**Kick-off memo: wrist servo motor**

Our heavy robot needs a servo motor for axis 5, the wrist bend. It needs a built-in resolver and a holding brake, because the wrist must not drop when power fails. Plan for 3,000 a year.

**Performance**
- 11 N m rated at 2,800 rpm, 30 N m peak, in 40 °C air with no fan or coolant.
- At peak torque the pinion pushes sideways on the shaft with 2,100 N, acting at the pinion's shoulder.
- With power off, the brake holds at least 15 N m. It must release on 24 V less 10%, with the motor hot.

**Size and mass**
- At most 300 mm long overall, inside a 145 mm square about the shaft, and at most 14 kg.
- A straight key from behind must reach all four mounting screws.

**What it fits**
- Wrist housing: bore 95 H7, 16 mm deep, then a 65 mm opening into the gear room. Four M8 x 25 screws on a 145 mm circle, on the diagonals.
- Pinion: keyless shank, 14 mm across and 27 mm long, pressed in and drawn up by a central M8 screw. Its shoulder lies 24 mm ahead of the mounting face.
- Harness: enters at the rear through an oval 44 x 28 mm, with two M5 screws 50 mm apart across its narrow way.
- Cabinet: 400 V class drive giving 11 A continuous and 30 A peak; a resolver input for one speed, 7 V at 10 kHz; a thermistor trip input. The robot counts turns itself.

**Environment and service**
- Gear oil in front and coolant splash outside; neither may get in.
- The repair shop must be able to change the winding, brake or resolver without soldering or drawing contacts from a plug.

Processes and suppliers are open.

**Design reasoning**

## What the wrist asks of the motor

Rated power is 11 N m × 293 rad/s = 3.2 kW. Four cases set the sizes:

- **Heat** at rated torque and speed, with only the surface and the wrist to carry it away.
- **Side load** of 2,100 N, overhung ahead of the front bearing.
- **Holding** 15 N m with no power, even with a poor lining.
- **Length**: seal, two bearings, winding, brake, resolver and plugs within 300 mm.

## What goes where along 265 mm

| Choice | Taken | Alternative | Why it loses |
|---|---|---|---|
| Winding | 12 tooth coils, 10 poles; end turns about 11 mm | Distributed winding, end turns about 30 mm | 265 + 2 × 19 = 303 mm, over the limit |
| Brake place | Behind the stator | Ahead of the stator | The stator pack fills its bore, so the brake leads have no way to the rear |
| Brake type | Springs close it, a coil opens it | Permanent magnet | It weakens with heat and releases only within a band of voltage |
| Body | Open tube with two end pieces | Pot with a closed rear end | The stator's plugs would be fed blind through the brake |

The plugs sit beside the resolver, not behind it, so they share its length.

## Torque from a 90 mm stack

The stator bore is 66 mm. Rated torque needs 11 / (2π × 0.033² × 0.09) = 18 kPa of shear in the air gap, modest enough for a body without fins. The magnets reach radius 32 and their glass band adds 0.3, which leaves 0.7 mm of air.

Each coil has 54 turns of 1.0 mm wire, and each phase has two parallel paths. I estimate 1.17 N m per ampere, still to be tested. That gives 9.4 A rated and 26 A peak, and 1.17 × 293 / √3 = 198 V between lines at full speed. Current density is 4.7 A / 0.785 mm² = 6 A/mm².

## Living with the heat

Losses at the rated point are about 210 W, and the body sheds about 2.6 W/K. Both are estimates. The housing then settles near 40 + 210 / 2.6 = 121 °C, with the winding hotter. Hence class 200 wire, PPS for insulators, bobbin and duct, FKM seals, and bearing grease for 170 °C. Three 155 °C thermistors, one per phase, feed the trip input.

Aluminium grows more than steel, so these fits are chosen hot:

- The stator pack has 0.18 mm of grip; about 0.05 is left at 120 °C.
- The front bearing's seat goes loose, so a sprung steel keeper clamps the outer ring.
- The rear bearing floats against a wave washer, and an O-ring in its seat resists creep.

## Carrying the pinion

The bearing centres lie 185 mm apart, and the load acts 30 mm ahead of the front one. The front bearing carries 2,100 × 215 / 185 = 2,440 N and the rear one 340 N. The front is a 6206 and the fixed one, so the pinion keeps its place. The rear is a 6204. At rated torque the front load falls to about 895 N. With a capacity of 19.5 kN, that is (19.5 / 0.895)³ million turns, about 60,000 hours, so grease will decide its life.

Bending in the shaft peaks under the front bearing: 63 N m / 2,640 mm³ = 24 MPa. The circlip groove beside it sees 46 N m / 2,160 mm³ = 21 MPa; even at a notch factor of 4 that is 85 MPa, against a fatigue strength of over 300 for 42CrMo4.

The keyless pinion is tighter. At about 25 kN of screw force, its shoulder carries 0.12 × 25,000 × 9.9 mm = 30 N m. The press fit must supply the margin; the whole joint's grip must be worked out before release, from the shank's tolerance and the screw's class, which the buyer has yet to give.

## A brake that the shaft can pass through

Six springs give 136 N each, 816 N in all. They press an armature and a toothed friction disc against a counter plate. At a mean radius of 35 mm and friction of 0.4, two faces hold 2 × 0.4 × 816 × 0.035 = 23 N m. At 0.3 they hold 17 N m.

The stator's plugs go through the brake before the rotor is in the way, so the rotor enters after them, from the front, with hub and rear bearing already on it. That fixes the bores:

- The 57 mm hub passes the counter plate's 59 mm bore.
- The 47 mm bearing passes the disc's teeth at 51.1, the armature at 49 and the brake body at 48.

## Sealing and the way in for a key

O-rings seal the pilot, both housing joints and the cover; a 28 × 52 lip seal holds back the gear oil. The body is a pinwheel: four flats for the tie screws, around a 126 mm waist. A 13 mm M8 head clears the waist by 3 mm and the end of a flat by 2.8 mm.

## Pieces at 3,000 a year

| Pieces | Material | Process | What it asks of the shape |
|---|---|---|---|
| Front flange, rear housing | A356 | Gravity die casting, machined | Thick walls suit it; draft, 1 mm of stock |
| Stator housing | 6063-T6 | Extruded, bored, tapped | One section from end to end |
| Rear cover | A380 | Pressure die casting, milled | Thin walls, cored rim |
| Stator and rotor sheets | M270-35A, M400-50A | Stamped | Stator sheets baked into one pack |
| Shaft | 42CrMo4 | Turned, hardened, ground | Steps fall away from one collar |
| Brake body; hub | S235; C45 | Turned, then milled; hobbed and broached | Room for the hob to run out |
| Armature, counter plate | S235 | Laser-cut, ground | Flat plates |
| Friction disc | Bakelite-bonded lining | Pressed, faced | Drafted teeth |
| Bearing keeper | 42CrMo4 | Laser-cut | Flat |
| Insulators, bobbin, duct | PPS-GF40 | Injection moulded | Thin walls, draft |
| Slot liners; slot wedges | PET; PPS-GF40 | Die-cut and folded; sawn from profile | Constant section |
| Plug plate | Galvanised DX51D | Laser-cut | Flat, 2 mm |
| Balance rings; brake sleeves, resolver cap | 6061-T6; stainless 303 | Turned | Round, from tube or bar |
| Brake springs; resolver clamp | Spring steel; stainless 301 | Coiled; laser-cut | Closed ends; flat fingers |

Bearings, seal, O-rings, resolver, magnets, plugs, thermistors, warning label, keys, circlips and screws are bought.

## Leads that come out with their plugs on

Stator, brake and resolver each carry their own plugs. The power plug is 29.4 mm across its latches and passes a duct 30.4 mm wide, set in a notch of the brake. The stator and brake leads then run once round the resolver's boss, which gives about 200 mm of slack. Four different plugs latch into one plate under the cover.

## Assembly and service

1. Wind and varnish the stator pack; shrink the housing over it at 220 °C.
2. Build the brake into the rear housing, pass the stator's plugs through, and screw the housing on.
3. Build the rotor with its hub, bearings and front flange. Guide it in between centres, turning it until the hub finds the disc.
4. Fit the resolver, line up the rotor with direct current, set the offset and clamp.
5. Latch in the plugs, then fit the plate and cover.

Service runs the same way back. To reach the resolver, only the cover and the plug plate come off.

## Check against the brief

| Target | Verdict |
|---|---|
| 3,000 a year | Met by the processes chosen |
| 11 N m at 2,800 rpm, 40 °C, no fan | To be tested; housing estimated at 121 °C, winding still to be worked out against its 155 °C trip |
| 30 N m peak | To be tested; the pinion joint has no margin without its press fit, whose grip isn't shown yet |
| 2,100 N side load | Met: 85 MPa at the shaft's groove against 300, 2,440 N on the front bearing against 11.2 kN static |
| Hold 15 N m | Met: 23 N m, and 17 at friction 0.3 |
| Release at 21.6 V, hot | To be tested |
| 300 mm long, 145 mm square | Met: 265 mm, 130 mm |
| 14 kg | Met: 12.6 kg |
| Key access | Met: 2.8 mm at the closest |
| Wrist, pinion and harness interfaces | Met: pilot 95 h7 × 15, nose 58, holes on 145; bore 14 H7 × 28, shoulder at 24; oval 44 × 28, M5 at 50 |
| 11 A and 30 A, 400 V class | To be tested; 9.4 A and 26 A estimated |
| Resolver and trip inputs | Met: one speed, 7 V at 10 kHz; three thermistors in series |
| Oil and splash kept out | To be tested |
| Service without soldering or drawing contacts | Met |

The smooth body runs hot to the touch: at about 121 °C it burns a hand. So a yellow hot-surface label, 36 mm square, sits on top of the stator housing between the code and rating labels, and the repair instructions, still to be written, must begin by letting the motor cool before anyone touches it.

Two points on the brake need the buyer's agreement. The brake's air gap is 0.15 mm and the hot coil is expected to close only about 0.25, so there is 0.1 mm for wear: this brake holds, and should not stop the axis routinely. How many stops from speed that wear allows must be worked out and agreed with the buyer. The disc's teeth have 0.2 to 0.3 mm of play, so the shaft can turn about half a degree with the brake on; the buyer must say whether the wrist may sag by that, divided by its gear ratio.

design.py (build123d, millimetres) builds the pieces and their assembly, and ends with product, the parts list, where each made piece names the folder of its shop programs. Its other words: bodies: what moves as one, the first standing still; joins: how the copies of a body hold; joints: a tree, each at 0 in the pose drawn; after: joints that move first; flexible: thin and springy; stops: copies that meet at the end of a range; springs: their two ends; cables: drawn only; order: each copy with the way it comes from, and how far; show: about six seconds of the product at work; beside: lies by the product; part_of: the larger machine; in_place: wound, tied or threaded where it sits; yearly: how many are made in a year; spec: the ratings, loads, sizes and flows of such a product; drives: what moves each axis; tolerances: datums, sizes and fits that matter, by piece. Part 1 of 2:

FILE: design.py
"""Robot wrist servo motor: 11 N m at 2,800 rpm, with resolver and 24 V holding brake.

Each piece is drawn about its own z, which lies along the shaft and points rearward; its y is up.
Stations (X_...) are measured rearward from the mounting face. Turned outlines are lists of (diameter, z).
"""
import functools
import math

from build123d import *


# ---------------------------------------------------------------- outside
SIDE = 130  # flange and body across flats
HALF = SIDE / 2
WAIST_R = 63  # the relieved corners, where a key reaches the mounting screws
LONG_END, SHORT_END = 42, 37.5  # each flat runs further to its tie screw than to its cover screw
SCALLOP = (30, 52)  # wall and floor of the way for a rear tie screw
TIE_AT = (-36.5, 58)  # M6 tie screws, four at each end
COVER_SCREW_AT = (31, 58)
STOCK, COVER_STOCK = 1, 0.8  # on machined faces: both end shields from gravity dies, the cover from a pressure die
CAST_WALL = 3.5
DRAFT_OUT, DRAFT_IN = 0.75, 2

# metric threads: pitch, tap drill, clearance hole
THREADS = {4: (0.7, 3.3, 4.5), 5: (0.8, 4.2, 5.5), 6: (1, 5, 6.6), 8: (1.25, 6.8, 9)}
M4_DEPTH, M5_DEPTH, M6_DEPTH = 10.5, 11, 20  # full thread in blind holes

# ---------------------------------------------------------------- front flange
PLATE_T, PLATE_D, PLATE_R = 14, 165, 12  # the corners are cut to a circle, and blended
MOUNT_PCD, MOUNT_D = 145, 9  # for the robot's four M8 x 25
PILOT_D, PILOT_L = 95, 15  # h7, into the wrist housing
PILOT_GROOVE_D, PILOT_GROOVE_W, PILOT_GROOVE_AT = 90, 4, -9.7  # for an O-ring 90 x 3
RECESS_D, RECESS_FLOOR = 76, -11
NOSE_D, NOSE_L = 58, 19  # hub round the shaft seal
TIE_POCKET_W, TIE_POCKET_DEPTH = 14, 10
SEAL = (28, 52, 7)  # DIN 3760
X_SEAL = -8  # its shoulder
FRONT_BEARING = (30, 62, 16)  # 6206
X_FRONT_BEARING = -2
X_KEEPER = X_FRONT_BEARING + FRONT_BEARING[2]
KEEPER_D, KEEPER_BORE, KEEPER_T, KEEPER_PCD = 86, 55, 3, 74
NIP = 0.3  # the bearing stands this proud of its seat (0.14 at the least), and the keeper springs down on it with 4 kN or more
FRONT_BORE_FIT = 0.015  # M6: the flange is warmed to take the outer ring
SPIGOT_L, SPIGOT_PLAY, SPIGOT_BORE = 7, 0.06, 105
JOINT_CORD, JOINT_GROOVE_W, JOINT_GROOVE_DEPTH, JOINT_GROOVE_AT = 2, 2.7, 1.6, 2.3

# ---------------------------------------------------------------- stator housing
X_HOUSING, HOUSING_L = 16, 148
FRONT_BORE, STATOR_BORE = 113, 116  # the step between them stops the stack
SEAM = 0.6  # chamfer that marks the front joint

# ---------------------------------------------------------------- stator: 12 tooth coils, wound by needle
SLOTS, STACK_L, X_STACK = 12, 90, 37
HALF_PITCH = 180 / SLOTS
STATOR_SHEET_T, BOND = 0.35, 0.01  # the sheets are baked into one pack by their bonding varnish
STATOR_SHEET_COUNT = round(STACK_L / (STATOR_SHEET_T + BOND))
STATOR_GRIP = 0.18  # the housing goes on at 220 C; at 120 C, 0.05 is left and holds ten times the peak torque
STATOR_D, STATOR_ID = STATOR_BORE + STATOR_GRIP, 66
TOOTH_W, SHOE_AT, YOKE_AT, SLOT_R = 9.5, 34.5, 51.5, 0.5
NEEDLE_LANE = 3  # for a needle 2.4 wide: the slot's mouth, and the way between two full coils
PEG_AT, PEG_W, PEG_L = 55, 2.2, 4  # slots for the stacking pins, later for the insulators' pegs
LINER_T, LINER_R, LINER_LIP, LINER_LAP = 0.25, 0.4, 2.9, 2.5  # the lap over each insulator is the creepage from wire to iron
LINER_L = STACK_L + 2 * LINER_LAP
WEDGE_FOOT_T, WEDGE_BLADE_T, WEDGE_LAP, WEDGE_PLAY = 0.8, 1.2, 8, 0.05  # its foot overlaps the liner's lips: 3.5 of creepage to the shoe's tip
WEDGE_L = STACK_L + 2 * WEDGE_LAP
SADDLE_W, SADDLE_H, SADDLE_R, CHEEK_T, PEG_PLAY = TOOTH_W - 0.1, 4, 1.5, 1.2, 0.2
COIL_FROM, COIL_TO = 35.7, YOKE_AT - 0.5  # radially; 58 wires of 1.07 go between them in square layers, and 54 are wound
COIL_W = TOOTH_W + 2 * LINER_T
FIRST_COIL = 75  # degrees; a slot lies at the top, under the leads
THERMISTOR_R, SENSED_COILS = 43.5, (-1, 0, 2)  # a bead on one coil of each phase

# ---------------------------------------------------------------- rotor: 10 poles
POLES, MAGNET_ROWS, ROTOR_SHEET_T = 10, 3, 0.5
ROTOR_SHEET_COUNT = round(STACK_L / ROTOR_SHEET_T)
CORE_FLAT, CORE_BORE, RIB_H = 28, 36, 1
MAGNET_W, MAGNET_R, GLUE = 16, 32, 0.03
MAGNET_L = STACK_L / MAGNET_ROWS
BAND_T = 0.3
TONGUE_W, TONGUE_H = 6, 1.5  # the sheets' key
BALANCE_D, BALANCE_T, BALANCE_GRIP = 63, 6, 0.09  # 0.03 of the grip is left at 120 C

# ---------------------------------------------------------------- shaft
X_TIP, STUB_D, STUB_L = -24, 25, 6.5
PINION_BORE, PINION_DEPTH, PINION_THREAD = 14, 28, 16  # H7 for the pinion's shank, then M8 for its screw
PINION_RELIEF = (14.6, 2)  # run-out for the wheel: diameter, width
CORE_SEAT_D = CORE_BORE + 0.05
BALANCE_BORE = CORE_SEAT_D - BALANCE_GRIP
COLLAR_D, HUB_SEAT_D, TAIL_D = 42, 25, 12
BEARING_FIT, HUB_GRIP, TAIL_PLAY = 0.01, 0.04, 0.01  # k5 under the bearings; the hub is shrunk on, the resolver slides on
KEY, KEY_DEPTH = (8, 7, 18), 4  # DIN 6885, keyways N9 in the shaft and JS9 in the hub
RESOLVER_KEY, RESOLVER_KEY_DEPTH = (2, 2, 8), 1.2  # in line with the rotor sheets' tongues, so it clocks the resolver to the magnets
FRONT_CLIP = (28.6, 1.5, 3.5, 5)  # DIN 471 30: groove, thickness, back, lugs
HUB_CLIP = (23.9, 1.2, 3, 4.4)  # DIN 471 25

# ---------------------------------------------------------------- brake: 6 x 136 N on two faces at R35 hold 23 N m
LINING_FRICTION = 0.4  # static, to 200 C; at 0.3 the brake still holds 1.5 times the rated torque
BRAKE_D, BRAKE_BORE, BRAKE_L, BRAKE_PLAY = 100, 48, 21, 0.05
DUCT_W, DUCT_FLOOR, DUCT_H, DUCT_T, DUCT_PLAY = 32.4, 41, 9, 1, 0.1  # the stator's leads pass the brake in a duct, with their plugs on
DUCT_HOOK = (20, 2)  # width, depth
ARMATURE_BORE, ARMATURE_CLEAR = 49, 0.6  # round the rear bearing as it passes, and beside the duct
X_POLE = 162
BRAKE_LAND, BRAKE_RELIEF_D = 6, 99.5  # only a land at the back fits the housing
COIL_GROOVE = (60, 78, 16)
BRAKE_PCD, SLEEVE_ANGLES = 89, (30, 150, 270)
SPRINGS, SPRING_D, SPRING_WIRE, SPRING_COILS, SPRING_FITTED, SPRING_FREE = 6, 7.5, 1.5, 7, 17, 21
SPRING_POCKET_D, LEAD_HOLE_D, LEAD_SLEEVE_L = 8, 5, 9
AIR_GAP, ARMATURE_T, DISC_T, COUNTER_T = 0.15, 4.75, 6, 4.75  # the coil closes 0.25 at 21.6 V and 140 C
X_ARMATURE = X_POLE - AIR_GAP - ARMATURE_T
X_DISC = X_ARMATURE - DISC_T
X_COUNTER = X_DISC - COUNTER_T
COUNTER_BORE, COUNTERSINK_D = 59, 9
SLEEVE_D, SLEEVE_L, NOTCH_W = 8, X_POLE - X_DISC, 8.25
DISC_D, DISC_TRACK_D, DISC_RELIEF = 79, 62, 0.5
MODULE, TEETH, BACKLASH = 1.5, 36, 0.1  # the rear bearing passes the disc's teeth with 2 a side; the disc can stray 1 between the sleeves
TEETH_LEAD = 1.5  # chamfers on the teeth of hub and disc, which draw the disc to the middle
X_HUB, HUB_L, HUB_TEETH_L, HUB_COLLAR_D, HUB_KEYWAY = 136, 20, 10, 40, 15.8
BOBBIN_WALL, BOBBIN_L, BOBBIN_PLAY, GATE_FLAT = 1, 15.5, 0.2, 38.2

# ---------------------------------------------------------------- rear housing; its z starts at the joint face
X_REAR = X_HOUSING + HOUSING_L
REAR_L, LUG_T = 50, 9.5
BRAKE_ROOM_D, REAR_ROOM_D = 109, 111
WALL_AT, WALL_T, REGISTER = X_POLE + BRAKE_L - X_REAR, 4.5, 2  # bearing wall, and the brake's recess in it
BOSS_D = 55  # round bearing and resolver
WINDOW_R, WINDOW_W, WINDOW_ARC = 42, 22, 36  # the plugs' way through the wall
REAR_BEARING = (20, 47, 14)  # 6204
X_REAR_BEARING, WAVE_H, WAVE_PRESS = 184, 2.2, 0.3  # the wave washer is drawn that much into its seats
CREEP_GROOVE_W, CREEP_GROOVE_DEPTH = 2.5, 1.7  # an O-ring keeps the floating ring from creeping in its warm seat
RESOLVER = (37, 16, 33)  # size 15: outside, length, step for the clamp ring
RESOLVER_ROTOR_D, RESOLVER_GAP = 20, 0.3
X_RESOLVER = 203
RESOLVER_SET_BACK = 0.2  # of its rotor, which the wave washer and the warm housing bring forward again
CAP_D, CAP_T, CAP_SPIGOT_L, CAP_GAP = 17, 1.5, 2, 0.5  # it clamps the resolver's rotor, clear of the shaft's end
CLAMP_T, CLAMP_PCD, CLAMP_ANGLES = 0.8, 46, (90, 210, 330)
FINGER_W, FINGER_LIFT = 6, 0.3  # the resolver lifts each finger of the clamp ring this far, against 35 N
POST_D, POST_H, POSTS_AT = 9, 40, ((-33, 33), (33, 33))  # under the plug plate
EARTH_AT, EARTH_H = (-40, -22), 38
CLIP_AT, CLIP_H = (40, -22), 34  # post for the clip on the leads' service loop
CLIP_D, CLIP_W, CLIP_T, CLIP_REACH = 7, 10, 0.8, 10.5  # reach: from its screw to the leads
PLUG_PLATE_T, PLUG_L, PLUG_BELOW, PLUG_PLAY = 2, 18, 4, 0.3
LATCH_W, LATCH_T, LATCH_GAP, LATCH_L, BARB = 3.2, 1, 1, 13, 0.8
POWER_PLUG, THERMISTOR_PLUG = ((-8, 44.5), 4, 5.7), ((15, 44.5), 2, 4.2)  # place, contacts, pitch; no two plugs are alike
BRAKE_PLUG, SIGNAL_PLUG = ((-17.5, 34.5), 2, 5.7), ((9, 34.5), 6, 4.2)
COVER_GROOVE_BORE, COVER_GROOVE_DEPTH = 113.4, 1.5  # an O-ring 112 x 2 clings to its inner wall, and the cover squeezes it by 0.5

# ---------------------------------------------------------------- rear cover
X_COVER = X_REAR + REAR_L
COVER_INSET = REAR_L * math.tan(math.radians(DRAFT_OUT))  # the rear housing has lost this by its draft
COVER_T, EAR_T, EAR_R = 12.5, 7.5, 5.5
COVER_BLEND, GLAND_BOSS_EDGE = 1.5, 2.5  # round the back of the rim and of the boss
PRY_FROM, PRY_DEPTH, PRY_FLOOR, PRY_R = 19.5, 2, 60.5, 2.5  # slots for a blade, to lift the cover
COVER_LAND_D, RIM_WALL, RIM_POCKET_DEPTH = 119.5, 1.8, 7.5  # the land for the O-ring, and the pockets outside it
GLAND_BOSS_R, GLAND_BOSS_AT, GLAND_BOSS_BLEND, COVER_H = 37.7, (0, 35), 25, 27  # the waist cuts off its top
GLAND_AT = (0, 29)
GLAND_OPENING, GLAND_SCREW_PITCH = (44, 28), 50  # seat for the gland of the robot's harness
TAPE_T, TAPE_W, TAPE_FOLD = 0.15, 56, 13  # shipping tape; its creases are left off

LABEL_T, LABEL_R = 0.2, 2
CODE_LABEL = (52, 32, 33.5)  # across, along, station of its middle
RATING_LABEL = (37, 50, 119)
WARNING_LABEL = (36, 36, 72)  # hot surface; between the other two
SPARE_RING_AT = (-30, -119.5)


# ================================================================ helpers
def polar(r, angle):
    return r * math.cos(math.radians(angle)), r * math.sin(math.radians(angle))


def four(point):
    """A point and its three copies, a quarter turn apart."""
    x, y = point
    return [(x, y), (-y, x), (-x, -y), (y, -x)]


def rise(length, angle):
    return length * math.tan(math.radians(angle))


MOUNT_HOLES = four(polar(MOUNT_PCD / 2, 45))
KEEPER_HOLES = four(polar(KEEPER_PCD / 2, 45))
SLEEVE_HOLES = [polar(BRAKE_PCD / 2, a) for a in SLEEVE_ANGLES]
SPRING_POCKETS = [polar(BRAKE_PCD / 2, 360 / SPRINGS * k) for k in range(SPRINGS)]
LEAD_HOLE = (0, (COIL_GROOVE[0] + COIL_GROOVE[1]) / 4)
CLAMP_HOLES = [polar(CLAMP_PCD / 2, a) for a in CLAMP_ANGLES]
GLAND_HOLES = [(GLAND_AT[0], GLAND_AT[1] + s * GLAND_SCREW_PITCH / 2) for s in (1, -1)]


def section(outline):
    """Half section for a revolve about z, from (diameter, z) or (diameter, z, corner radius)."""
    with BuildSketch(Plane.XZ) as half:
        Polygon(*[(p[0] / 2, p[1]) for p in outline], align=None)
        for d, z, r in (p for p in outline if len(p) == 3):
            fillet(half.vertices().sort_by_distance((d / 2, z, 0))[0], r)
    return half.sketch


def rounded(corners):
    """A flat outline from (x, y) or (x, y, corner radius)."""
    with BuildSketch() as flat:
        Polygon(*[p[:2] for p in corners], align=None)
        for x, y, r in (p for p in corners if len(p) == 3):
            fillet(flat.vertices().sort_by_distance((x, y, 0))[0], r)
    return flat.sketch


def ring(outside, bore, z0, z1):
    return section([(bore, z0), (outside, z0), (outside, z1), (bore, z1)])


def drafted(sketch, z, height, angle, end_radius=0):
    """A boss or a die's core: the sketch at z, narrowing over the height, with a rounded end."""
    root = Plane((0, 0, z), z_dir=(0, 0, math.copysign(1, height)))
    bosses = []
    for face in sketch.faces():
        with BuildPart() as boss:
            extrude(Pos(0, 0, z) * face, amount=abs(height), dir=root.z_dir)
            draft([wall for wall in boss.faces() if abs(wall.normal_at().Z) < 0.5], root, angle)
            if end_radius:
                fillet(boss.edges().group_by(Axis.Z)[-1 if height > 0 else 0], end_radius)
        bosses.append(boss.part)
    return bosses


def discs(d, places):
    with BuildSketch() as flat:
        with Locations(*places):
            Circle(d / 2)
    return flat.sketch


def drill_depth(size, depth):
    return depth + 2 * THREADS[size][0]


def tapped(size, depth, places, z, way=-1):
    """Blind tapped holes that start at z and go the given way: thread, run-out and drill point."""
    core, floor = THREADS[size][1], drill_depth(size, depth)
    with BuildPart() as hole:
        revolve(section([(d, z + way * s) for d, s in [(0, 0), (size, 0), (size, depth), (core, depth), (core, floor), (0, floor + rise(core / 2, 20))]]), Axis.Z)
    return [Pos(x, y) * hole.part for x, y in places]


def body_outline(inset=0.0, scalloped=False):
    """The pinwheel section: four flats round the waist."""
    top, long, short, waist = HALF - inset, LONG_END - inset, SHORT_END - inset, WAIST_R - inset
    wall, floor = SCALLOP[0] - inset, SCALLOP[1] - inset
    lug = [(-wall, top, 2), (-wall, floor, 5), (-long, floor, 2)] if scalloped else [(-long, top, 2.5)]
    roots = [(short, math.sqrt(waist**2 - short**2), 10), (-long, math.sqrt(waist**2 - long**2), 5)]
    with BuildSketch() as outline:
        Circle(waist)
        with PolarLocations(0, 4):
            Polygon((short, 0), (short, top), (-long, top), (-long, 0), align=None)
            if scalloped:
                Polygon((-wall, floor), (-wall, top), (-long, top), (-long, floor), align=None, mode=Mode.SUBTRACT)
        for x, y, r in [(short, top, 3), *lug, *roots]:
            fillet([outline.vertices().sort_by_distance((*p, 0))[0] for p in four((x, y))], r)
    return outline.sketch


def spigot(bore, face, way):
    """Outline of a spigot for that bore, from its end to its root at the joint face."""
    d, end = bore - SPIGOT_PLAY, face + way * SPIGOT_L
    return [(d - 1, end), (d, end - way * 0.5), (d, face)]


def joint_groove(bore, face, way):
    """Floor diameter and walls of a spigot's O-ring groove."""
    return (bore - 2 * JOINT_GROOVE_DEPTH, *sorted(face + way * s for s in (JOINT_GROOVE_AT, JOINT_GROOVE_AT + JOINT_GROOVE_W)))


# ================================================================ front flange
FLANGE_PILOT = [(PILOT_D - 1.2, -PILOT_L), (PILOT_D, -PILOT_L + 1.2), (PILOT_D, 0)]
FLANGE_SEAL_SEAT = [(SEAL[1] + 1, -NOSE_L), (SEAL[1], -NOSE_L + 1.4), (SEAL[1], X_SEAL), (SEAL[1] - 8, X_SEAL)]
FLANGE_BORE = FRONT_BEARING[1] - FRONT_BORE_FIT
FLANGE_BEARING_SEAT = [(KEEPER_D + 4, X_KEEPER + 2), (KEEPER_D + 4, X_KEEPER - NIP), (FLANGE_BORE + 1, X_KEEPER - NIP), (FLANGE_BORE, X_KEEPER - NIP - 0.8),
                       (FLANGE_BORE, X_FRONT_BEARING), (KEEPER_BORE, X_FRONT_BEARING), (KEEPER_BORE, X_SEAL + 3), (SEAL[1] - 8, X_SEAL + 3), (SEAL[1] - 8, X_SEAL - 1)]
FLANGE_SPIGOT = spigot(FRONT_BORE, X_HOUSING, 1)
FLANGE_GROOVE = joint_groove(FRONT_BORE, X_HOUSING, 1)
PILOT_GROOVE = (PILOT_GROOVE_D, PILOT_GROOVE_AT, PILOT_GROOVE_AT + PILOT_GROOVE_W)


def flange_pockets(inner, outer):
    """Cored pockets between four ribs and the four bosses of the keeper."""
    with BuildSketch() as pockets:
        Circle(outer)
        Circle(inner, mode=Mode.SUBTRACT)
        with PolarLocations(0, 4):
            Rectangle(SIDE, 3, rotation=0, mode=Mode.SUBTRACT)
        with PolarLocations(0, 2, start_angle=45, angular_range=180):
            Rectangle(SIDE, 9, mode=Mode.SUBTRACT)
        fillet(pockets.vertices(), 2.4)
    return pockets.sketch


@functools.cache
def flange_casting():
    """As it leaves the die, which parts at the back of the plate."""
    s, end, web = STOCK, X_HOUSING + SPIGOT_L + STOCK, X_KEEPER - NIP + STOCK
    with BuildPart() as casting:
        with BuildSketch(mode=Mode.PRIVATE) as plate:
            Rectangle(SIDE, SIDE)
            Circle(PLATE_D / 2, mode=Mode.INTERSECT)
            fillet(plate.vertices(), PLATE_R)
        add(drafted(plate.sketch, PLATE_T, -PLATE_T - s, 1.2))
        add(drafted(body_outline(0.05), PLATE_T, X_HOUSING + s - PLATE_T, 3))
        # pilot, recess and nose; spigot
        revolve(section([(0, 0), (PILOT_D + 2 * s + 0.8, 0), (PILOT_D + 2 * s, -PILOT_L), (RECESS_D, -PILOT_L, 0.5), (RECESS_D - 0.8, RECESS_FLOOR, 1),
                         (NOSE_D + 1, RECESS_FLOOR, 1), (NOSE_D, -NOSE_L, 0.5), (0, -NOSE_L)]), Axis.Z)
        revolve(section([(0, PLATE_T), (FRONT_BORE + 2 * s + 0.6, PLATE_T), (FRONT_BORE + 2 * s, end), (0, end)]), Axis.Z)
        # the stepped core for seal and bearing
        revolve(section([(0, -NOSE_L), (SEAL[1] - 2 * s, -NOSE_L), (SEAL[1] - 2 * s - 1, X_SEAL - s, 0.8), (SEAL[1] - 10.6, X_SEAL - s), (SEAL[1] - 10.2, X_SEAL + 3 + s),
                         (KEEPER_BORE - 2 * s - 0.4, X_SEAL + 3 + s, 0.8), (KEEPER_BORE - 2 * s, X_FRONT_BEARING + s), (FRONT_BEARING[1] - 2 * s - 1.2, X_FRONT_BEARING + s, 0.8),
                         (FRONT_BEARING[1] - 2 * s, web), (SPIGOT_BORE - 1, web, 1), (SPIGOT_BORE, end), (0, end)]), Axis.Z, mode=Mode.SUBTRACT)
        add(drafted(flange_pockets(35, 50.5), web, 4.5 - web, 3, 1.2), mode=Mode.SUBTRACT)
        # open pockets for the heads of the tie screws
        with BuildSketch(mode=Mode.PRIVATE) as heads:
            with PolarLocations(0, 4):
                with Locations((TIE_AT[0] - 0.5, TIE_AT[1] + 3.5)):
                    RectangleRounded(TIE_POCKET_W + 0.6, 20, 5.5)
        add(drafted(heads.sketch, -s, TIE_POCKET_DEPTH + s, DRAFT_IN), mode=Mode.SUBTRACT)
        add(drafted(discs(MOUNT_D - 2 * s, MOUNT_HOLES), -s, PLATE_T + s, DRAFT_IN), mode=Mode.SUBTRACT)
    return casting.part


def make_front_flange():
    far, end = 2 * SIDE, X_HOUSING + SPIGOT_L
    with BuildPart() as flange:
        add(flange_casting())
        revolve(section([*FLANGE_PILOT, (far, 0), (far, -PILOT_L)]), Axis.Z, mode=Mode.SUBTRACT)
        revolve(section([(0, -NOSE_L), *FLANGE_SEAL_SEAT, (0, X_SEAL)]), Axis.Z, mode=Mode.SUBTRACT)
        revolve(section([(0, X_KEEPER + 2), *FLANGE_BEARING_SEAT, (0, X_SEAL - 1)]), Axis.Z, mode=Mode.SUBTRACT)
        revolve(section([(0, end + 2), (0, end), *FLANGE_SPIGOT, (far, X_HOUSING), (far, end + 2)]), Axis.Z, mode=Mode.SUBTRACT)
        for groove in (PILOT_GROOVE, FLANGE_GROOVE):
            revolve(ring(far, *groove), Axis.Z, mode=Mode.SUBTRACT)
        with Locations(Plane.YX * Rot(0, 0, 90)):
            with Locations(*MOUNT_HOLES):
                CounterSinkHole(MOUNT_D / 2, MOUNT_D / 2 + 0.4, counter_sink_angle=90)
        with Locations(*four(TIE_AT)):
            Hole(THREADS[6][2] / 2)
        add(tapped(4, M4_DEPTH, KEEPER_HOLES, X_KEEPER - NIP), mode=Mode.SUBTRACT)
    return flange.part


# ================================================================ stator housing
HOUSING_MOUTH = [(FRONT_BORE + 1.1, 0), (FRONT_BORE, 1.5)]  # 20 degrees, for the O-ring
HOUSING_BORE = [(STATOR_BORE + 1.1, HOUSING_L), (STATOR_BORE, HOUSING_L - 1.5), (STATOR_BORE, X_STACK - X_HOUSING), (FRONT_BORE, X_STACK - X_HOUSING)]


def make_stator_housing():
    with BuildPart() as housing:
        extrude(body_outline(), amount=HOUSING_L)
        chamfer(housing.edges().group_by(Axis.Z)[0], SEAM)
        revolve(section([(0, HOUSING_L), *HOUSING_BORE, *HOUSING_MOUTH[::-1], (0, 0)]), Axis.Z, mode=Mode.SUBTRACT)
        add(tapped(6, M6_DEPTH, four(TIE_AT), 0, 1), mode=Mode.SUBTRACT)
        add(tapped(6, M6_DEPTH, four(TIE_AT), HOUSING_L), mode=Mode.SUBTRACT)
    return housing.part


# ================================================================ rear housing
WAVE_SEAT = X_REAR_BEARING + REAR_BEARING[2] + WAVE_H - X_REAR
REAR_SPIGOT = spigot(STATOR_BORE, 0, -1)
REAR_GROOVE = joint_groove(STATOR_BORE, 0, -1)
BRAKE_SEAT_D, CREEP_RING_AT = BRAKE_D + BRAKE_PLAY, X_REAR_BEARING + REAR_BEARING[2] / 2 - X_REAR
CREEP_GROOVE = (REAR_BEARING[1] + 2 * CREEP_GROOVE_DEPTH, CREEP_RING_AT - CREEP_GROOVE_W / 2, CREEP_RING_AT + CREEP_GROOVE_W / 2)
COVER_GROOVE = (COVER_GROOVE_BORE + 2 * JOINT_GROOVE_W, COVER_GROOVE_BORE, REAR_L - COVER_GROOVE_DEPTH, REAR_L)
REAR_FRONT_SEATS = [(BRAKE_SEAT_D + 1, WALL_AT - REGISTER), (BRAKE_SEAT_D, WALL_AT - REGISTER + 0.5), (BRAKE_SEAT_D, WALL_AT), (REAR_BEARING[1] + 1, WALL_AT),
                    (REAR_BEARING[1], WALL_AT + 0.8), (REAR_BEARING[1], WAVE_SEAT), (RESOLVER[2], WAVE_SEAT), (RESOLVER[2], X_RESOLVER - X_REAR + 1)]
RESOLVER_SEAT = [(RESOLVER[0] + 1.03, REAR_L), (RESOLVER[0] + 0.03, REAR_L - 0.5), (RESOLVER[0] + 0.03, X_RESOLVER - X_REAR), (RESOLVER[2], X_RESOLVER - X_REAR)]


@functools.cache
def rear_casting():
    """As it leaves the die, which parts at the joint face."""
    s, back, end = STOCK, WALL_AT + WALL_T, REAR_L + STOCK
    with BuildPart() as casting:
        add(drafted(body_outline(), -s, LUG_T + s, DRAFT_OUT))
        add(drafted(body_outline(rise(LUG_T + s, DRAFT_OUT), scalloped=True), LUG_T, end - LUG_T, DRAFT_OUT))
        revolve(section([(0, 0), (STATOR_BORE + 2 * s + 0.5, 0), (STATOR_BORE + 2 * s, -SPIGOT_L - s), (0, -SPIGOT_L - s)]), Axis.Z)
        # the room behind the wall, round the boss
        revolve(section([(BOSS_D, end), (BOSS_D + 1.6, back, 1.5), (REAR_ROOM_D - 1.6, back, 1.5), (REAR_ROOM_D, end)]), Axis.Z, mode=Mode.SUBTRACT)
        # ribs, and the posts for plug plate, earth screw and cable clip
        with BuildSketch(mode=Mode.PRIVATE) as ribs:
            with PolarLocations((BOSS_D + REAR_ROOM_D) / 4, 4, start_angle=180, angular_range=240):
                Rectangle((REAR_ROOM_D - BOSS_D) / 2 + 3, 3.6)
        add(drafted(ribs.sketch, back, 7, 3))
        add(drafted(discs(POST_D + 1.5, POSTS_AT), back, POST_H - back, DRAFT_IN))
        for place, height in ((EARTH_AT, EARTH_H), (CLIP_AT, CLIP_H)):
            add(drafted(discs(POST_D + 2, [place]), back, height - back, DRAFT_IN))
        # the brake's room, and the stepped core for bearing and resolver
        revolve(section([(0, -SPIGOT_L - s), (BRAKE_ROOM_D, -SPIGOT_L - s), (BRAKE_ROOM_D - 1.6, WALL_AT - REGISTER, 1), (BRAKE_D - 2 * s, WALL_AT - REGISTER), (BRAKE_D - 2 * s - 0.4, WALL_AT - s),
                         (REAR_BEARING[1] - 2 * s, WALL_AT - s), (REAR_BEARING[1] - 2 * s - 1.2, WAVE_SEAT - s, 0.8), (RESOLVER[2] - 2 * s, WAVE_SEAT - s),
                         (RESOLVER[2] - 2 * s - 0.4, X_RESOLVER - X_REAR + s), (RESOLVER[0] - 2 * s - 1, X_RESOLVER - X_REAR + s, 0.8), (RESOLVER[0] - 2 * s, end), (0, end)]), Axis.Z, mode=Mode.SUBTRACT)
        with BuildSketch(mode=Mode.PRIVATE) as window:
            SlotArc(CenterArc((0, 0), WINDOW_R, 90 - WINDOW_ARC / 2, WINDOW_ARC, mode=Mode.PRIVATE), WINDOW_W + 0.7)
        add(drafted(window.sketch, WALL_AT - REGISTER - 1, WALL_T + REGISTER + 1, 3), mode=Mode.SUBTRACT)
    return casting.part


def make_rear_housing():
    far = 2 * SIDE
    with BuildPart() as housing:
        add(rear_casting())
        revolve(section([(0, -SPIGOT_L - 2), (0, -SPIGOT_L), *REAR_SPIGOT, (far, 0), (far, -SPIGOT_L - 2)]), Axis.Z, mode=Mode.SUBTRACT)
        revolve(ring(far, *REAR_GROOVE), Axis.Z, mode=Mode.SUBTRACT)
        revolve(section([(0, WALL_AT - REGISTER), *REAR_FRONT_SEATS, (0, REAR_FRONT_SEATS[-1][1])]), Axis.Z, mode=Mode.SUBTRACT)
        revolve(section([(0, REAR_L + 2), (far, REAR_L + 2), (far, REAR_L), *RESOLVER_SEAT, (0, RESOLVER_SEAT[-1][1])]), Axis.Z, mode=Mode.SUBTRACT)
        revolve(ring(CREEP_GROOVE[0], 0, *CREEP_GROOVE[1:]), Axis.Z, mode=Mode.SUBTRACT)
        revolve(ring(*COVER_GROOVE), Axis.Z, mode=Mode.SUBTRACT)
        extrude(discs(THREADS[6][2], four(TIE_AT)), amount=LUG_T, mode=Mode.SUBTRACT)
        extrude(discs(THREADS[4][2], SLEEVE_HOLES), amount=WALL_AT + WALL_T, mode=Mode.SUBTRACT)
        add(tapped(5, M5_DEPTH, four(COVER_SCREW_AT), REAR_L), mode=Mode.SUBTRACT)
        add(tapped(4, M4_DEPTH, CLAMP_HOLES, REAR_L), mode=Mode.SUBTRACT)
        add(tapped(4, M4_DEPTH, POSTS_AT, POST_H), mode=Mode.SUBTRACT)
        add(tapped(4, M4_DEPTH, [EARTH_AT], EARTH_H), mode=Mode.SUBTRACT)
        add(tapped(4, M4_DEPTH, [CLIP_AT], CLIP_H), mode=Mode.SUBTRACT)
    return housing.part


# ================================================================ rear cover
def gland_boss_outline(inset=0.0, top=WAIST_R - COVER_INSET - 0.3):
    with BuildSketch() as outline:
        with Locations(GLAND_BOSS_AT):
            Circle(GLAND_BOSS_R - inset)
        Circle(top - inset, mode=Mode.INTERSECT)
        fillet(outline.vertices().group_by(Axis.Y)[-1], GLAND_BOSS_BLEND - inset)
    return outline.sketch


def screw_corners(r):
    """The four corners of the cover, from that far round each screw outward."""
    with BuildSketch() as corners:
        with PolarLocations(0, 4):
            with Locations((COVER_SCREW_AT[0] + EAR_R, COVER_SCREW_AT[1] + EAR_R)):
                RectangleRounded(2 * (EAR_R + r), 2 * (EAR_R + r), r)
    return corners.sketch


def cover_pockets():
    """One behind each flat, to keep the walls even; they drain through the pry slots."""
    inset = COVER_INSET + RIM_WALL
    near_screw = COVER_SCREW_AT[0] - EAR_R - 0.3 - RIM_WALL
    with BuildSketch() as pockets:
        with PolarLocations(0, 4):
            with Locations((near_screw, HALF - inset)):
                Rectangle(near_screw + SCALLOP[0] - inset, HALF - SCALLOP[1], align=(Align.MAX, Align.MAX))
        Circle(COVER_LAND_D / 2, mode=Mode.SUBTRACT)
        fillet(pockets.vertices(), 1.5)
    return pockets.sketch


@functools.cache
def cover_casting():
    """As it leaves the die, which parts at the joint face."""
    s, floor = COVER_STOCK, COVER_T - CAST_WALL
    with BuildPart() as casting:
        add(drafted(body_outline(COVER_INSET, scalloped=True), -s, COVER_T + s, 1.2, COVER_BLEND))
        add(drafted(gland_boss_outline(), floor, COVER_H + s - floor, 1.2, GLAND_BOSS_EDGE + s))
        # the screws' ears are sunk below the back
        add(drafted(screw_corners(EAR_R + 0.3), COVER_H + s, EAR_T - COVER_H - s, 1.2), mode=Mode.SUBTRACT)
        add(drafted(cover_pockets(), -s, RIM_POCKET_DEPTH + s, DRAFT_IN, 0.5), mode=Mode.SUBTRACT)
        # the room for the plugs, which goes on into the boss
        add(drafted(discs(REAR_ROOM_D, [(0, 0)]), -s, floor + s, 3, 1.2), mode=Mode.SUBTRACT)
        add(drafted(gland_boss_outline(CAST_WALL, REAR_ROOM_D / 2 + 2.5), floor - 2, COVER_H - CAST_WALL - floor + 2, DRAFT_IN, 1.2), mode=Mode.SUBTRACT)
        add(drafted(discs(POST_D + 1, GLAND_HOLES), COVER_H - CAST_WALL, -M5_DEPTH - 2, DRAFT_IN, 1.2))
        add(drafted(discs(THREADS[5][1] - 0.4, GLAND_HOLES), COVER_H + s, -M5_DEPTH - 1.5, DRAFT_IN), mode=Mode.SUBTRACT)
        with BuildSketch(mode=Mode.PRIVATE) as opening:
            with Locations(GLAND_AT):
                SlotOverall(*GLAND_OPENING)
        add(drafted(opening.sketch, COVER_H + s, -CAST_WALL - s, 3), mode=Mode.SUBTRACT)
    return casting.part


def make_rear_cover():
    with BuildPart() as cover:
        add(cover_casting())
        split(bisect_by=Plane.XY, keep=Keep.TOP)
        split(bisect_by=Plane.XY.offset(COVER_H), keep=Keep.BOTTOM)
        with Locations(*four(COVER_SCREW_AT)):
            Hole(THREADS[5][2] / 2)
        with BuildSketch():
            with PolarLocations(0, 4):
                with Locations((-PRY_FROM - 10, PRY_FLOOR + 10)):
                    RectangleRounded(20, 20, PRY_R)
        extrude(amount=PRY_DEPTH, mode=Mode.SUBTRACT)
        add(tapped(5, M5_DEPTH, GLAND_HOLES, COVER_H), mode=Mode.SUBTRACT)
    return cover.part


def make_shipping_tape():
    """Over the gland seat, and folded down both sides of the boss."""
    root = COVER_T - CAST_WALL - COVER_H
    with BuildPart() as tape:
        add(drafted(gland_boss_outline(-TAPE_T), root, TAPE_T - root, 1.2))
        add(drafted(gland_boss_outline(), root, -root, 1.2), mode=Mode.SUBTRACT)
        with Locations((*GLAND_AT, 0)):
            Box(SIDE, TAPE_W, 2 * TAPE_FOLD, mode=Mode.INTERSECT)
    return tape.part


def label(across, along):
    with BuildPart() as film:
        with BuildSketch():
            RectangleRounded(along, across, LABEL_R)
        extrude(amount=LABEL_T)
    return film.part


def make_code_label():
    return label(*CODE_LABEL[:2])


def make_rating_label():
    return label(*RATING_LABEL[:2])


def make_warning_label():
    return label(*WARNING_LABEL[:2])


# ================================================================ stator
def lane_edge(x):
    """Where the needle's lane begins, beside the tooth on +x."""
    return rise(x, HALF_PITCH) - NEEDLE_LANE / 2 / math.cos(math.radians(HALF_PITCH))


def across_slot(side):
    """Corners beside the tooth on +x, mirrored to the slot's other side."""
    c, s = polar(1, 2 * HALF_PITCH)
    return [(x * c + y * s, x * s - y * c, *r) for x, y, *r in side[::-1]]


def slot_corners():
    """One slot, from the bore up the flank of the tooth on +x and down that of the next."""
    side = [(SHOE_AT - 4, lane_edge(SHOE_AT - 4)), (SHOE_AT, lane_edge(SHOE_AT), 0.3), (SHOE_AT, TOOTH_W / 2, SLOT_R), (YOKE_AT, TOOTH_W / 2, SLOT_R)]
    return [*side, (YOKE_AT, rise(YOKE_AT, HALF_PITCH), SLOT_R), *across_slot(side)]


def make_stator_lamination():
    slot = rounded(slot_corners())
    with BuildPart() as sheet:
        with BuildSketch():
            Circle(STATOR_D / 2)
            Circle(STATOR_ID / 2, mode=Mode.SUBTRACT)
            with PolarLocations(0, SLOTS):
                add(slot, mode=Mode.SUBTRACT)
            with PolarLocations(PEG_AT, SLOTS):
                SlotOverall(PEG_L, PEG_W, rotation=90, mode=Mode.SUBTRACT)
        extrude(amount=STATOR_SHEET_T)
    return sheet.part


def liner_corners(depth):
    """The liner's run round the slot, at that depth from the iron."""
    side = [(SHOE_AT + depth, TOOTH_W / 2 + LINER_LIP), (SHOE_AT + depth, TOOTH_W / 2 + depth), (YOKE_AT - depth, TOOTH_W / 2 + depth)]
    return [*side, (YOKE_AT - depth, rise(YOKE_AT - depth, HALF_PITCH)), *across_slot(side)]


def make_slot_liner():
    runs = [[run[0], *[(*p, r) for p in run[1:-1]], run[-1]] for run, r in ((liner_corners(0), LINER_R + LINER_T), (liner_corners(LINER_T), LINER_R))]
    with BuildPart() as liner:
        extrude(rounded(runs[0] + runs[1][::-1]), amount=LINER_L, dir=(0, 0, 1))
    return liner.part


def wedge_corners():
    """A tee: its foot lies on both lips of the liner and shuts the slot, and its blade parts the two coils."""
    under, heel, tip = SHOE_AT + LINER_T + WEDGE_PLAY, COIL_W / 2 + LINER_R, YOKE_AT - LINER_T - 0.3
    over, flank = under + WEDGE_FOOT_T, WEDGE_BLADE_T / 2 / math.cos(math.radians(HALF_PITCH))
    side = [(under, heel, 0.3), (over, heel, 0.3), (over, rise(over, HALF_PITCH) - flank, 0.5), (tip, rise(tip, HALF_PITCH) - flank, 0.3)]
    return [(under, rise(under, HALF_PITCH)), *side, *across_slot(side)]


def make_slot_wedge():
    with BuildPart() as wedge:
        extrude(rounded(wedge_corners()), amount=WEDGE_L, dir=(0, 0, 1))
    return wedge.part


def make_tooth_insulator():
    """A saddle on the end of a tooth, between two cheeks, with a foot and a peg on the yoke."""
    length, middle = YOKE_AT - SHOE_AT + 0.1, (SHOE_AT + YOKE_AT) / 2
    with BuildPart() as insulator:
        with BuildSketch(Plane.YZ.offset(middle)):
            RectangleRounded(SADDLE_W, 2 * SADDLE_H, SADDLE_R)
        extrude(amount=length / 2 + CHEEK_T / 2, both=True)
        split(bisect_by=Plane.XY, keep=Keep.TOP)
        for way, width, height in ((-1, 14, 8), (1, 24, 12)):
            with BuildSketch():
                with Locations((middle + way * (length + CHEEK_T) / 2, 0)):
                    Rectangle(CHEEK_T, width)
            extrude(amount=height, taper=0.6)
        with BuildSketch():  # two ribs keep the first turns off the wedge's way
            with Locations((COIL_FROM - 0.05, -SADDLE_W / 4), (COIL_FROM - 0.05, SADDLE_W / 4)):
                Rectangle(COIL_FROM - SHOE_AT + CHEEK_T / 2, 1, align=(Align.MAX, Align.CENTER))
        extrude(amount=7.5, taper=0.6)
        with BuildSketch():
            with Locations((PEG_AT + PEG_W / 2 + 0.2, 0)):
                RectangleRounded(PEG_AT + PEG_W / 2 - YOKE_AT - 0.2, PEG_L + 2, 0.5, align=(Align.MAX, Align.CENTER))
        extrude(amount=CHEEK_T, taper=1)
        with BuildSketch():
            with Locations((middle, 0)):
                RectangleRounded(length - 1, SADDLE_W - 2 * CHEEK_T, 1)
        extrude(amount=SADDLE_H - CHEEK_T, taper=6, mode=Mode.SUBTRACT)
        with BuildSketch():
            with Locations((PEG_AT, 0)):
                SlotOverall(PEG_L - PEG_PLAY, PEG_W - PEG_PLAY, rotation=90)
        extrude(amount=-2.5)
        chamfer(insulator.edges().group_by(Axis.Z)[0], 0.4)
    return insulator.part


def coil_build(r):
    """Depth of the winding at that radius: from the liner to the needle's lane."""
    return lane_edge(r) - COIL_W / 2


def make_coil():
    """54 turns of one 1.0 wire round one tooth; the turns are drawn as one body."""
    build = coil_build(COIL_TO)
    with BuildPart() as coil:
        with BuildSketch(Plane.YZ.offset(COIL_TO)):
            RectangleRounded(COIL_W + 2 * build, STACK_L + 2 * (SADDLE_H + build), SADDLE_R + build)
        extrude(amount=COIL_FROM - COIL_TO, taper=HALF_PITCH)
        with BuildSketch(Plane.YZ):
            RectangleRounded(COIL_W, STACK_L + 2 * SADDLE_H, SADDLE_R)
        extrude(amount=YOKE_AT, mode=Mode.SUBTRACT)
    return coil.part


def coil_end(r):
    """Station of the coils' rear end turns at that radius."""
    return X_STACK + STACK_L + SADDLE_H + coil_build(r)


def make_thermistor():
    with BuildPart() as bead:
        with BuildSketch():
            SlotOverall(7, 4, rotation=90)
        extrude(amount=2)
        fillet(bead.edges().group_by(Axis.Z)[-1], 0.9)
    return bead.part


# ================================================================ rotor
def core_corners():
    """The rotor sheet's rim: a flat for each magnet, and a rib between them."""
    side = MAGNET_W / 2 + 0.1
    pole = [(CORE_FLAT + RIB_H, -side), (CORE_FLAT, -side), (CORE_FLAT, side), (CORE_FLAT + RIB_H, side)]
    return [(x * c - y * s, x * s + y * c, 0.25) for c, s in (polar(1, 360 / POLES * k) for k in range(POLES)) for x, y in pole]


def make_rotor_lamination():
    with BuildPart() as sheet:
        extrude(rounded(core_corners()), amount=ROTOR_SHEET_T, dir=(0, 0, 1))
        with BuildSketch():
            Circle(CORE_BORE / 2)
            with Locations((0, CORE_BORE / 2)):
                RectangleRounded(TONGUE_W - 0.1, 2 * TONGUE_H, 0.3, mode=Mode.SUBTRACT)
                with GridLocations(TONGUE_W + 0.9, 0, 2, 1):
                    SlotCenterToCenter(1.6, 1, rotation=90)  # reliefs at its root
        extrude(amount=ROTOR_SHEET_T, mode=Mode.SUBTRACT)
    return sheet.part


def make_magnet():
    with BuildPart() as magnet:
        with BuildSketch():
            Circle(MAGNET_R)
            with Locations((CORE_FLAT + GLUE, 0)):
                Rectangle(MAGNET_R, MAGNET_W, align=(Align.MIN, Align.CENTER), mode=Mode.INTERSECT)
        extrude(amount=MAGNET_L - GLUE)
        chamfer(magnet.edges().filter_by(Axis.Z).group_by(Axis.X)[0], 0.3)
    return magnet.part


def revolved(sketch):
    with BuildPart() as part:
        revolve(sketch, Axis.Z)
    return part.part


def make_magnet_band():
    return revolved(ring(2 * (MAGNET_R + BAND_T), 2 * MAGNET_R, 0, STACK_L))


def chamfered_ring(outside, bore, length, edge):
    with BuildPart() as part:
        revolve(ring(outside, bore, 0, length), Axis.Z)
        chamfer(part.edges().filter_by(GeomType.CIRCLE), edge)
    return part.part


def make_balance_ring():
    return chamfered_ring(BALANCE_D, BALANCE_BORE, BALANCE_T, 0.5)


X_COLLAR, X_CORE_END = X_STACK - BALANCE_T, X_STACK + STACK_L + BALANCE_T
X_RESOLVER_ROTOR = X_RESOLVER + RESOLVER_SET_BACK
X_CAP = X_RESOLVER_ROTOR + RESOLVER[1]
X_TAIL = X_CAP - CAP_SPIGOT_L - CAP_GAP
X_KEY, X_RESOLVER_KEY, X_HUB_END = X_HUB + HUB_L / 2, X_RESOLVER_ROTOR + 2 + RESOLVER_KEY[2] / 2, X_HUB + HUB_L
FRONT_SEAT_D, REAR_SEAT_D = FRONT_BEARING[0] + BEARING_FIT, REAR_BEARING[0] + BEARING_FIT
HUB_FIT_D, HUB_WAY_D, RESOLVER_SEAT_D = HUB_SEAT_D + HUB_GRIP, HUB_SEAT_D - 0.1, TAIL_D - TAIL_PLAY
X_REAR_SEAT_END = X_REAR_BEARING + REAR_BEARING[2] + 1
# both halves run from the shaft's end to the collar
SHAFT_FRONT = [(STUB_D - 1.6, X_TIP), (STUB_D, X_TIP + 0.8), (STUB_D, X_TIP + STUB_L), (SEAL[0] - 1.4, X_TIP + STUB_L), (SEAL[0], X_TIP + STUB_L + 2), (SEAL[0], X_SEAL + 0.6),
               (FRONT_SEAT_D, X_SEAL + 2.2), (FRONT_SEAT_D, X_KEEPER), (37, X_KEEPER), (37, X_COLLAR - 8), (COLLAR_D, X_COLLAR - 4), (COLLAR_D, X_COLLAR)]
SHAFT_REAR = [(TAIL_D - 1, X_TAIL), (RESOLVER_SEAT_D, X_TAIL - 0.8), (RESOLVER_SEAT_D, X_RESOLVER_ROTOR), (17, X_RESOLVER_ROTOR), (17, X_REAR_SEAT_END),
              (REAR_SEAT_D - 1, X_REAR_SEAT_END), (REAR_SEAT_D, X_REAR_SEAT_END - 1), (REAR_SEAT_D, X_REAR_BEARING), (HUB_SEAT_D - 0.6, X_REAR_BEARING), (HUB_WAY_D, X_REAR_BEARING - 0.8),
              (HUB_WAY_D, X_HUB_END), (HUB_FIT_D, X_HUB_END - 0.8), (HUB_FIT_D, X_HUB), (32, X_HUB), (32, X_CORE_END + 1),
              (CORE_SEAT_D - 1, X_CORE_END + 1), (CORE_SEAT_D, X_CORE_END), (CORE_SEAT_D, X_COLLAR), (COLLAR_D, X_COLLAR)]
SHAFT_BORE = [(PINION_BORE + 2, X_TIP), (PINION_BORE, X_TIP + 1), (PINION_BORE, X_TIP + PINION_DEPTH)]
PINION_GROOVE = (PINION_RELIEF[0], X_TIP + PINION_DEPTH - PINION_RELIEF[1], X_TIP + PINION_DEPTH)
FRONT_CLIP_GROOVE = (FRONT_CLIP[0], X_FRONT_BEARING - FRONT_CLIP[1] - 0.1, X_FRONT_BEARING)
HUB_CLIP_GROOVE = (HUB_CLIP[0], X_HUB_END + 0.1, X_HUB_END + HUB_CLIP[1] + 0.2)
TONGUE_FLOOR, KEY_FLOOR, RESOLVER_KEY_FLOOR = CORE_BORE / 2 - TONGUE_H - 0.3, HUB_SEAT_D / 2 - KEY_DEPTH, TAIL_D / 2 - RESOLVER_KEY_DEPTH
CENTRE_D = 6.7  # centre hole in the tail, DIN 332 D with M4


def make_shaft():
    floor = X_TIP + PINION_DEPTH
    with BuildPart() as shaft:
        revolve(section([(0, floor), *SHAFT_BORE[::-1], *SHAFT_FRONT, *SHAFT_REAR[-2::-1], (CENTRE_D, X_TAIL), (0, X_TAIL - rise(CENTRE_D / 2, 60))]), Axis.Z)
        add(tapped(8, PINION_THREAD, [(0, 0)], floor, 1), mode=Mode.SUBTRACT)
        add(tapped(4, M4_DEPTH, [(0, 0)], X_TAIL), mode=Mode.SUBTRACT)
        revolve(ring(PINION_GROOVE[0], 0, *PINION_GROOVE[1:]), Axis.Z, mode=Mode.SUBTRACT)
        for groove in (FRONT_CLIP_GROOVE, HUB_CLIP_GROOVE):
            revolve(ring(COLLAR_D, *groove), Axis.Z, mode=Mode.SUBTRACT)
        for key, x, level in ((KEY, X_KEY, KEY_FLOOR), (RESOLVER_KEY, X_RESOLVER_KEY, RESOLVER_KEY_FLOOR)):
            with BuildSketch(Plane.ZX.offset(level)):
                with Locations((x, 0)):
                    SlotOverall(key[2], key[0])
        with BuildSketch(Plane.ZX.offset(TONGUE_FLOOR)):
            SlotCenterPoint(((X_STACK + X_HUB) / 2, 0), (X_STACK, 0), TONGUE_W)
        extrude(amount=KEY[1], mode=Mode.SUBTRACT)
    return shaft.part


def make_bearing_keeper():
    with BuildPart() as keeper:
        revolve(ring(KEEPER_D, KEEPER_BORE, 0, KEEPER_T), Axis.Z)
        with Locations(*KEEPER_HOLES):
            Hole(THREADS[4][2] / 2)
    return keeper.part

# ================================================================ brake
def brake_outline(bore, clear=0.0):
    """A ring with a notch for the duct."""
    with BuildSketch() as outline:
        Circle(BRAKE_D / 2)
        with Locations((0, DUCT_FLOOR - clear)):
            Rectangle(DUCT_W + 2 * (DUCT_PLAY + clear), BRAKE_D, align=(Align.CENTER, Align.MIN), mode=Mode.SUBTRACT)
        Circle(bore / 2, mode=Mode.SUBTRACT)
    return outline.sketch


BRAKE_POLE_END = [(BRAKE_RELIEF_D - 1, 0), (BRAKE_RELIEF_D, 0.5), (BRAKE_RELIEF_D, BRAKE_L - BRAKE_LAND - 1), (BRAKE_D, BRAKE_L - BRAKE_LAND)]
BRAKE_BACK_END = [(BRAKE_D - 1, BRAKE_L), (BRAKE_D, BRAKE_L - 0.5)]
BRAKE_BORE_ENDS = [(BRAKE_BORE + 1, BRAKE_L), (BRAKE_BORE, BRAKE_L - 0.5), (BRAKE_BORE, 0.5), (BRAKE_BORE + 1, 0)]


def make_brake_body():
    with BuildPart() as body:
        revolve(section([*BRAKE_POLE_END, *BRAKE_BACK_END[::-1], *BRAKE_BORE_ENDS]), Axis.Z)
        extrude(brake_outline(BRAKE_BORE), amount=BRAKE_L, mode=Mode.INTERSECT)
        revolve(ring(COIL_GROOVE[1], COIL_GROOVE[0], 0, COIL_GROOVE[2]), Axis.Z, mode=Mode.SUBTRACT)
        extrude(discs(SPRING_POCKET_D, SPRING_POCKETS), amount=SPRING_FITTED - AIR_GAP, mode=Mode.SUBTRACT)
        with Locations(*SLEEVE_HOLES):
            Hole(4 / 2)  # M4 through: the counter plate's screws from the front, the housing's from behind
        with Locations(LEAD_HOLE):
            Hole(LEAD_HOLE_D / 2)
    return body.part


BOBBIN_BORE, BOBBIN_D = COIL_GROOVE[0] + BOBBIN_PLAY, COIL_GROOVE[1] - 2 * BOBBIN_PLAY
BOBBIN_BARREL = BOBBIN_BORE + 2 * BOBBIN_WALL + 0.4
BOBBIN_SPACE = [(BOBBIN_D, BOBBIN_WALL - 0.2), (BOBBIN_BARREL, BOBBIN_WALL, 0.4), (BOBBIN_BARREL, BOBBIN_L - BOBBIN_WALL, 0.4), (BOBBIN_D, BOBBIN_L - BOBBIN_WALL + 0.2)]


def make_brake_bobbin():
    with BuildPart() as bobbin:
        revolve(section([(BOBBIN_BORE, 0), (BOBBIN_D, 0), *BOBBIN_SPACE, (BOBBIN_D, BOBBIN_L), (BOBBIN_BORE + 0.4, BOBBIN_L)]), Axis.Z)
        with BuildSketch(Plane.XY.offset(BOBBIN_L)):
            with Locations((0, BOBBIN_D / 2)):
                SlotOverall(13, LEAD_HOLE_D, rotation=90)  # notch for the leads
        extrude(amount=-BOBBIN_WALL, mode=Mode.SUBTRACT)
        split(bisect_by=Plane.ZX.offset(-GATE_FLAT), keep=Keep.TOP)  # keeps the gate's scar off the groove's wall
    return bobbin.part


def make_brake_coil():
    """500 turns of 0.375 wire, 17 ohms; drawn as one body."""
    with BuildPart() as coil:
        revolve(ring(2 * GATE_FLAT, BOBBIN_BARREL, BOBBIN_WALL, BOBBIN_L - BOBBIN_WALL), Axis.Z)
        fillet(coil.edges().filter_by(GeomType.CIRCLE), 0.4)
    return coil.part


def make_brake_spring():
    return revolved(ring(SPRING_D, SPRING_D - 2 * SPRING_WIRE, 0, SPRING_FITTED))


def armature_outline():
    rim = brake_outline(ARMATURE_BORE, ARMATURE_CLEAR)
    with BuildSketch() as outline:
        add(rim)
        with PolarLocations(BRAKE_PCD / 2 + NOTCH_W, len(SLEEVE_ANGLES), start_angle=SLEEVE_ANGLES[0]):
            SlotCenterToCenter(2 * NOTCH_W, NOTCH_W, mode=Mode.SUBTRACT)  # the sleeves guide it and take its torque
    return outline.sketch


def make_brake_armature():
    with BuildPart() as armature:
        extrude(armature_outline(), amount=ARMATURE_T)
    return armature.part


def make_counter_plate():
    with BuildPart() as plate:
        extrude(brake_outline(COUNTER_BORE), amount=COUNTER_T)
        with Locations(*[Location(p, (180, 0, 0)) for p in SLEEVE_HOLES]):
            CounterSinkHole(THREADS[4][2] / 2, COUNTERSINK_D / 2, counter_sink_angle=90)
    return plate.part


def make_brake_sleeve():
    return chamfered_ring(SLEEVE_D, THREADS[4][2], SLEEVE_L, 0.2)


BRAKE_STACK_L = X_POLE + BRAKE_L - X_COUNTER


def make_lead_duct():
    """A trough in the brake's notch, hooked over both its ends; the housing's wall is its lid. Its x lies along the shaft, and its z is up."""
    inside = BRAKE_STACK_L + 2 * DUCT_PLAY
    length = inside + 2 * DUCT_T
    with BuildPart() as duct:
        with BuildSketch():
            Rectangle(length, DUCT_W)
        extrude(amount=DUCT_H, taper=0.6)
        with BuildSketch(Plane.XY.offset(DUCT_H)):
            Rectangle(2 * length, DUCT_W - 2 * DUCT_T + 0.2)
        extrude(amount=DUCT_T - DUCT_H, taper=0.6, mode=Mode.SUBTRACT)
        with BuildSketch():
            with GridLocations(inside + DUCT_T, 0, 2, 1):
                Rectangle(DUCT_T, DUCT_HOOK[0])
        extrude(amount=-DUCT_HOOK[1])
        fillet(duct.edges().filter_by(Axis.Y).filter_by_position(Axis.Z, DUCT_T - 0.1, DUCT_T + 0.1), 0.6)  # the leads bend over these
    return duct.part


def toothed(root_d, tip_d, thickness):
    """Involute teeth of 20 degrees, that thick on the pitch circle."""
    pitch_r = MODULE * TEETH / 2
    base_r = pitch_r * math.cos(math.radians(20))
    involute = lambda r: math.degrees(math.tan(a := math.acos(min(base_r / r, 1))) - a)
    half = lambda r: math.degrees(thickness / 2 / pitch_r) + involute(pitch_r) - involute(r)
    radii, step = (root_d / 2, pitch_r, tip_d / 2), 360 / TEETH
    with BuildSketch() as wheel:
        with BuildLine():
            for a in (k * step for k in range(TEETH)):
                up, down = ([polar(r, a + side * half(r)) for r in radii] for side in (-1, 1))
                ThreePointArc(*up)
                ThreePointArc(up[-1], polar(radii[-1], a), down[-1])
                ThreePointArc(*down[::-1])
                ThreePointArc(down[0], polar(radii[0], a + step / 2), polar(radii[0], a + step - half(radii[0])))
        make_face()
    return wheel.sketch


HUB_D = MODULE * (TEETH + 2)


def make_brake_hub():
    collar = HUB_L - HUB_TEETH_L
    with BuildPart() as hub:
        extrude(toothed(MODULE * (TEETH - 2.5), HUB_D, math.pi * MODULE / 2 - BACKLASH), amount=HUB_L)
        revolve(section([(HUB_SEAT_D + 1, 0), (HUB_COLLAR_D, 0), (HUB_COLLAR_D, collar), (HUB_D + 2, collar), (HUB_D + 2, HUB_L - TEETH_LEAD - 1), (HUB_D - 2 * TEETH_LEAD, HUB_L),
                         (HUB_SEAT_D + 0.6, HUB_L), (HUB_SEAT_D, HUB_L - 0.3), (HUB_SEAT_D, 0.5)]), Axis.Z, mode=Mode.INTERSECT)
        with BuildSketch():
            Rectangle(HUB_KEYWAY, KEY[0], align=(Align.MIN, Align.CENTER))
        extrude(amount=HUB_L, mode=Mode.SUBTRACT)
    return hub.part


@functools.cache
def disc_blank(stock=0.0):
    """The pressed disc, with that stock on both friction tracks."""
    track, web, tips = DISC_TRACK_D, DISC_RELIEF, MODULE * (TEETH - 2) + 0.1
    with BuildPart() as disc:
        revolve(section([(0, web + TEETH_LEAD + 0.5), (tips - 1, web + TEETH_LEAD + 0.5), (tips + 2 * TEETH_LEAD, web), (track - 2 * web, web), (track + 2 * stock, -stock),
                         (DISC_D, -stock), (DISC_D - 0.3, DISC_T + stock), (track + 2 * stock, DISC_T + stock), (track - 2 * web, DISC_T - web), (0, DISC_T - web)]), Axis.Z)
        add(drafted(toothed(tips, MODULE * (TEETH + 2.5), math.pi * MODULE / 2 + 2 * BACKLASH), web, DISC_T - 2 * web, 0.6), mode=Mode.SUBTRACT)
    return disc.part


def make_friction_disc():
    return disc_blank()


# ================================================================ resolver and plugs
RESOLVER_BODY_L = X_REAR + REAR_L + FINGER_LIFT - X_RESOLVER


def make_resolver_stator():
    d, length, step = RESOLVER
    bore = RESOLVER_ROTOR_D + 2 * RESOLVER_GAP
    return revolved(section([(bore, 0), (d - 1, 0), (d, 0.5), (d, RESOLVER_BODY_L), (step, RESOLVER_BODY_L), (step, length), (bore, length)]))


def make_resolver_rotor():
    with BuildPart() as rotor:
        add(chamfered_ring(RESOLVER_ROTOR_D, TAIL_D, RESOLVER[1], 0.5))
        with BuildSketch():
            Rectangle(RESOLVER_KEY[0], RESOLVER_KEY_FLOOR + RESOLVER_KEY[1] + 0.2, align=(Align.CENTER, Align.MIN))
        extrude(amount=RESOLVER[1], mode=Mode.SUBTRACT)
    return rotor.part
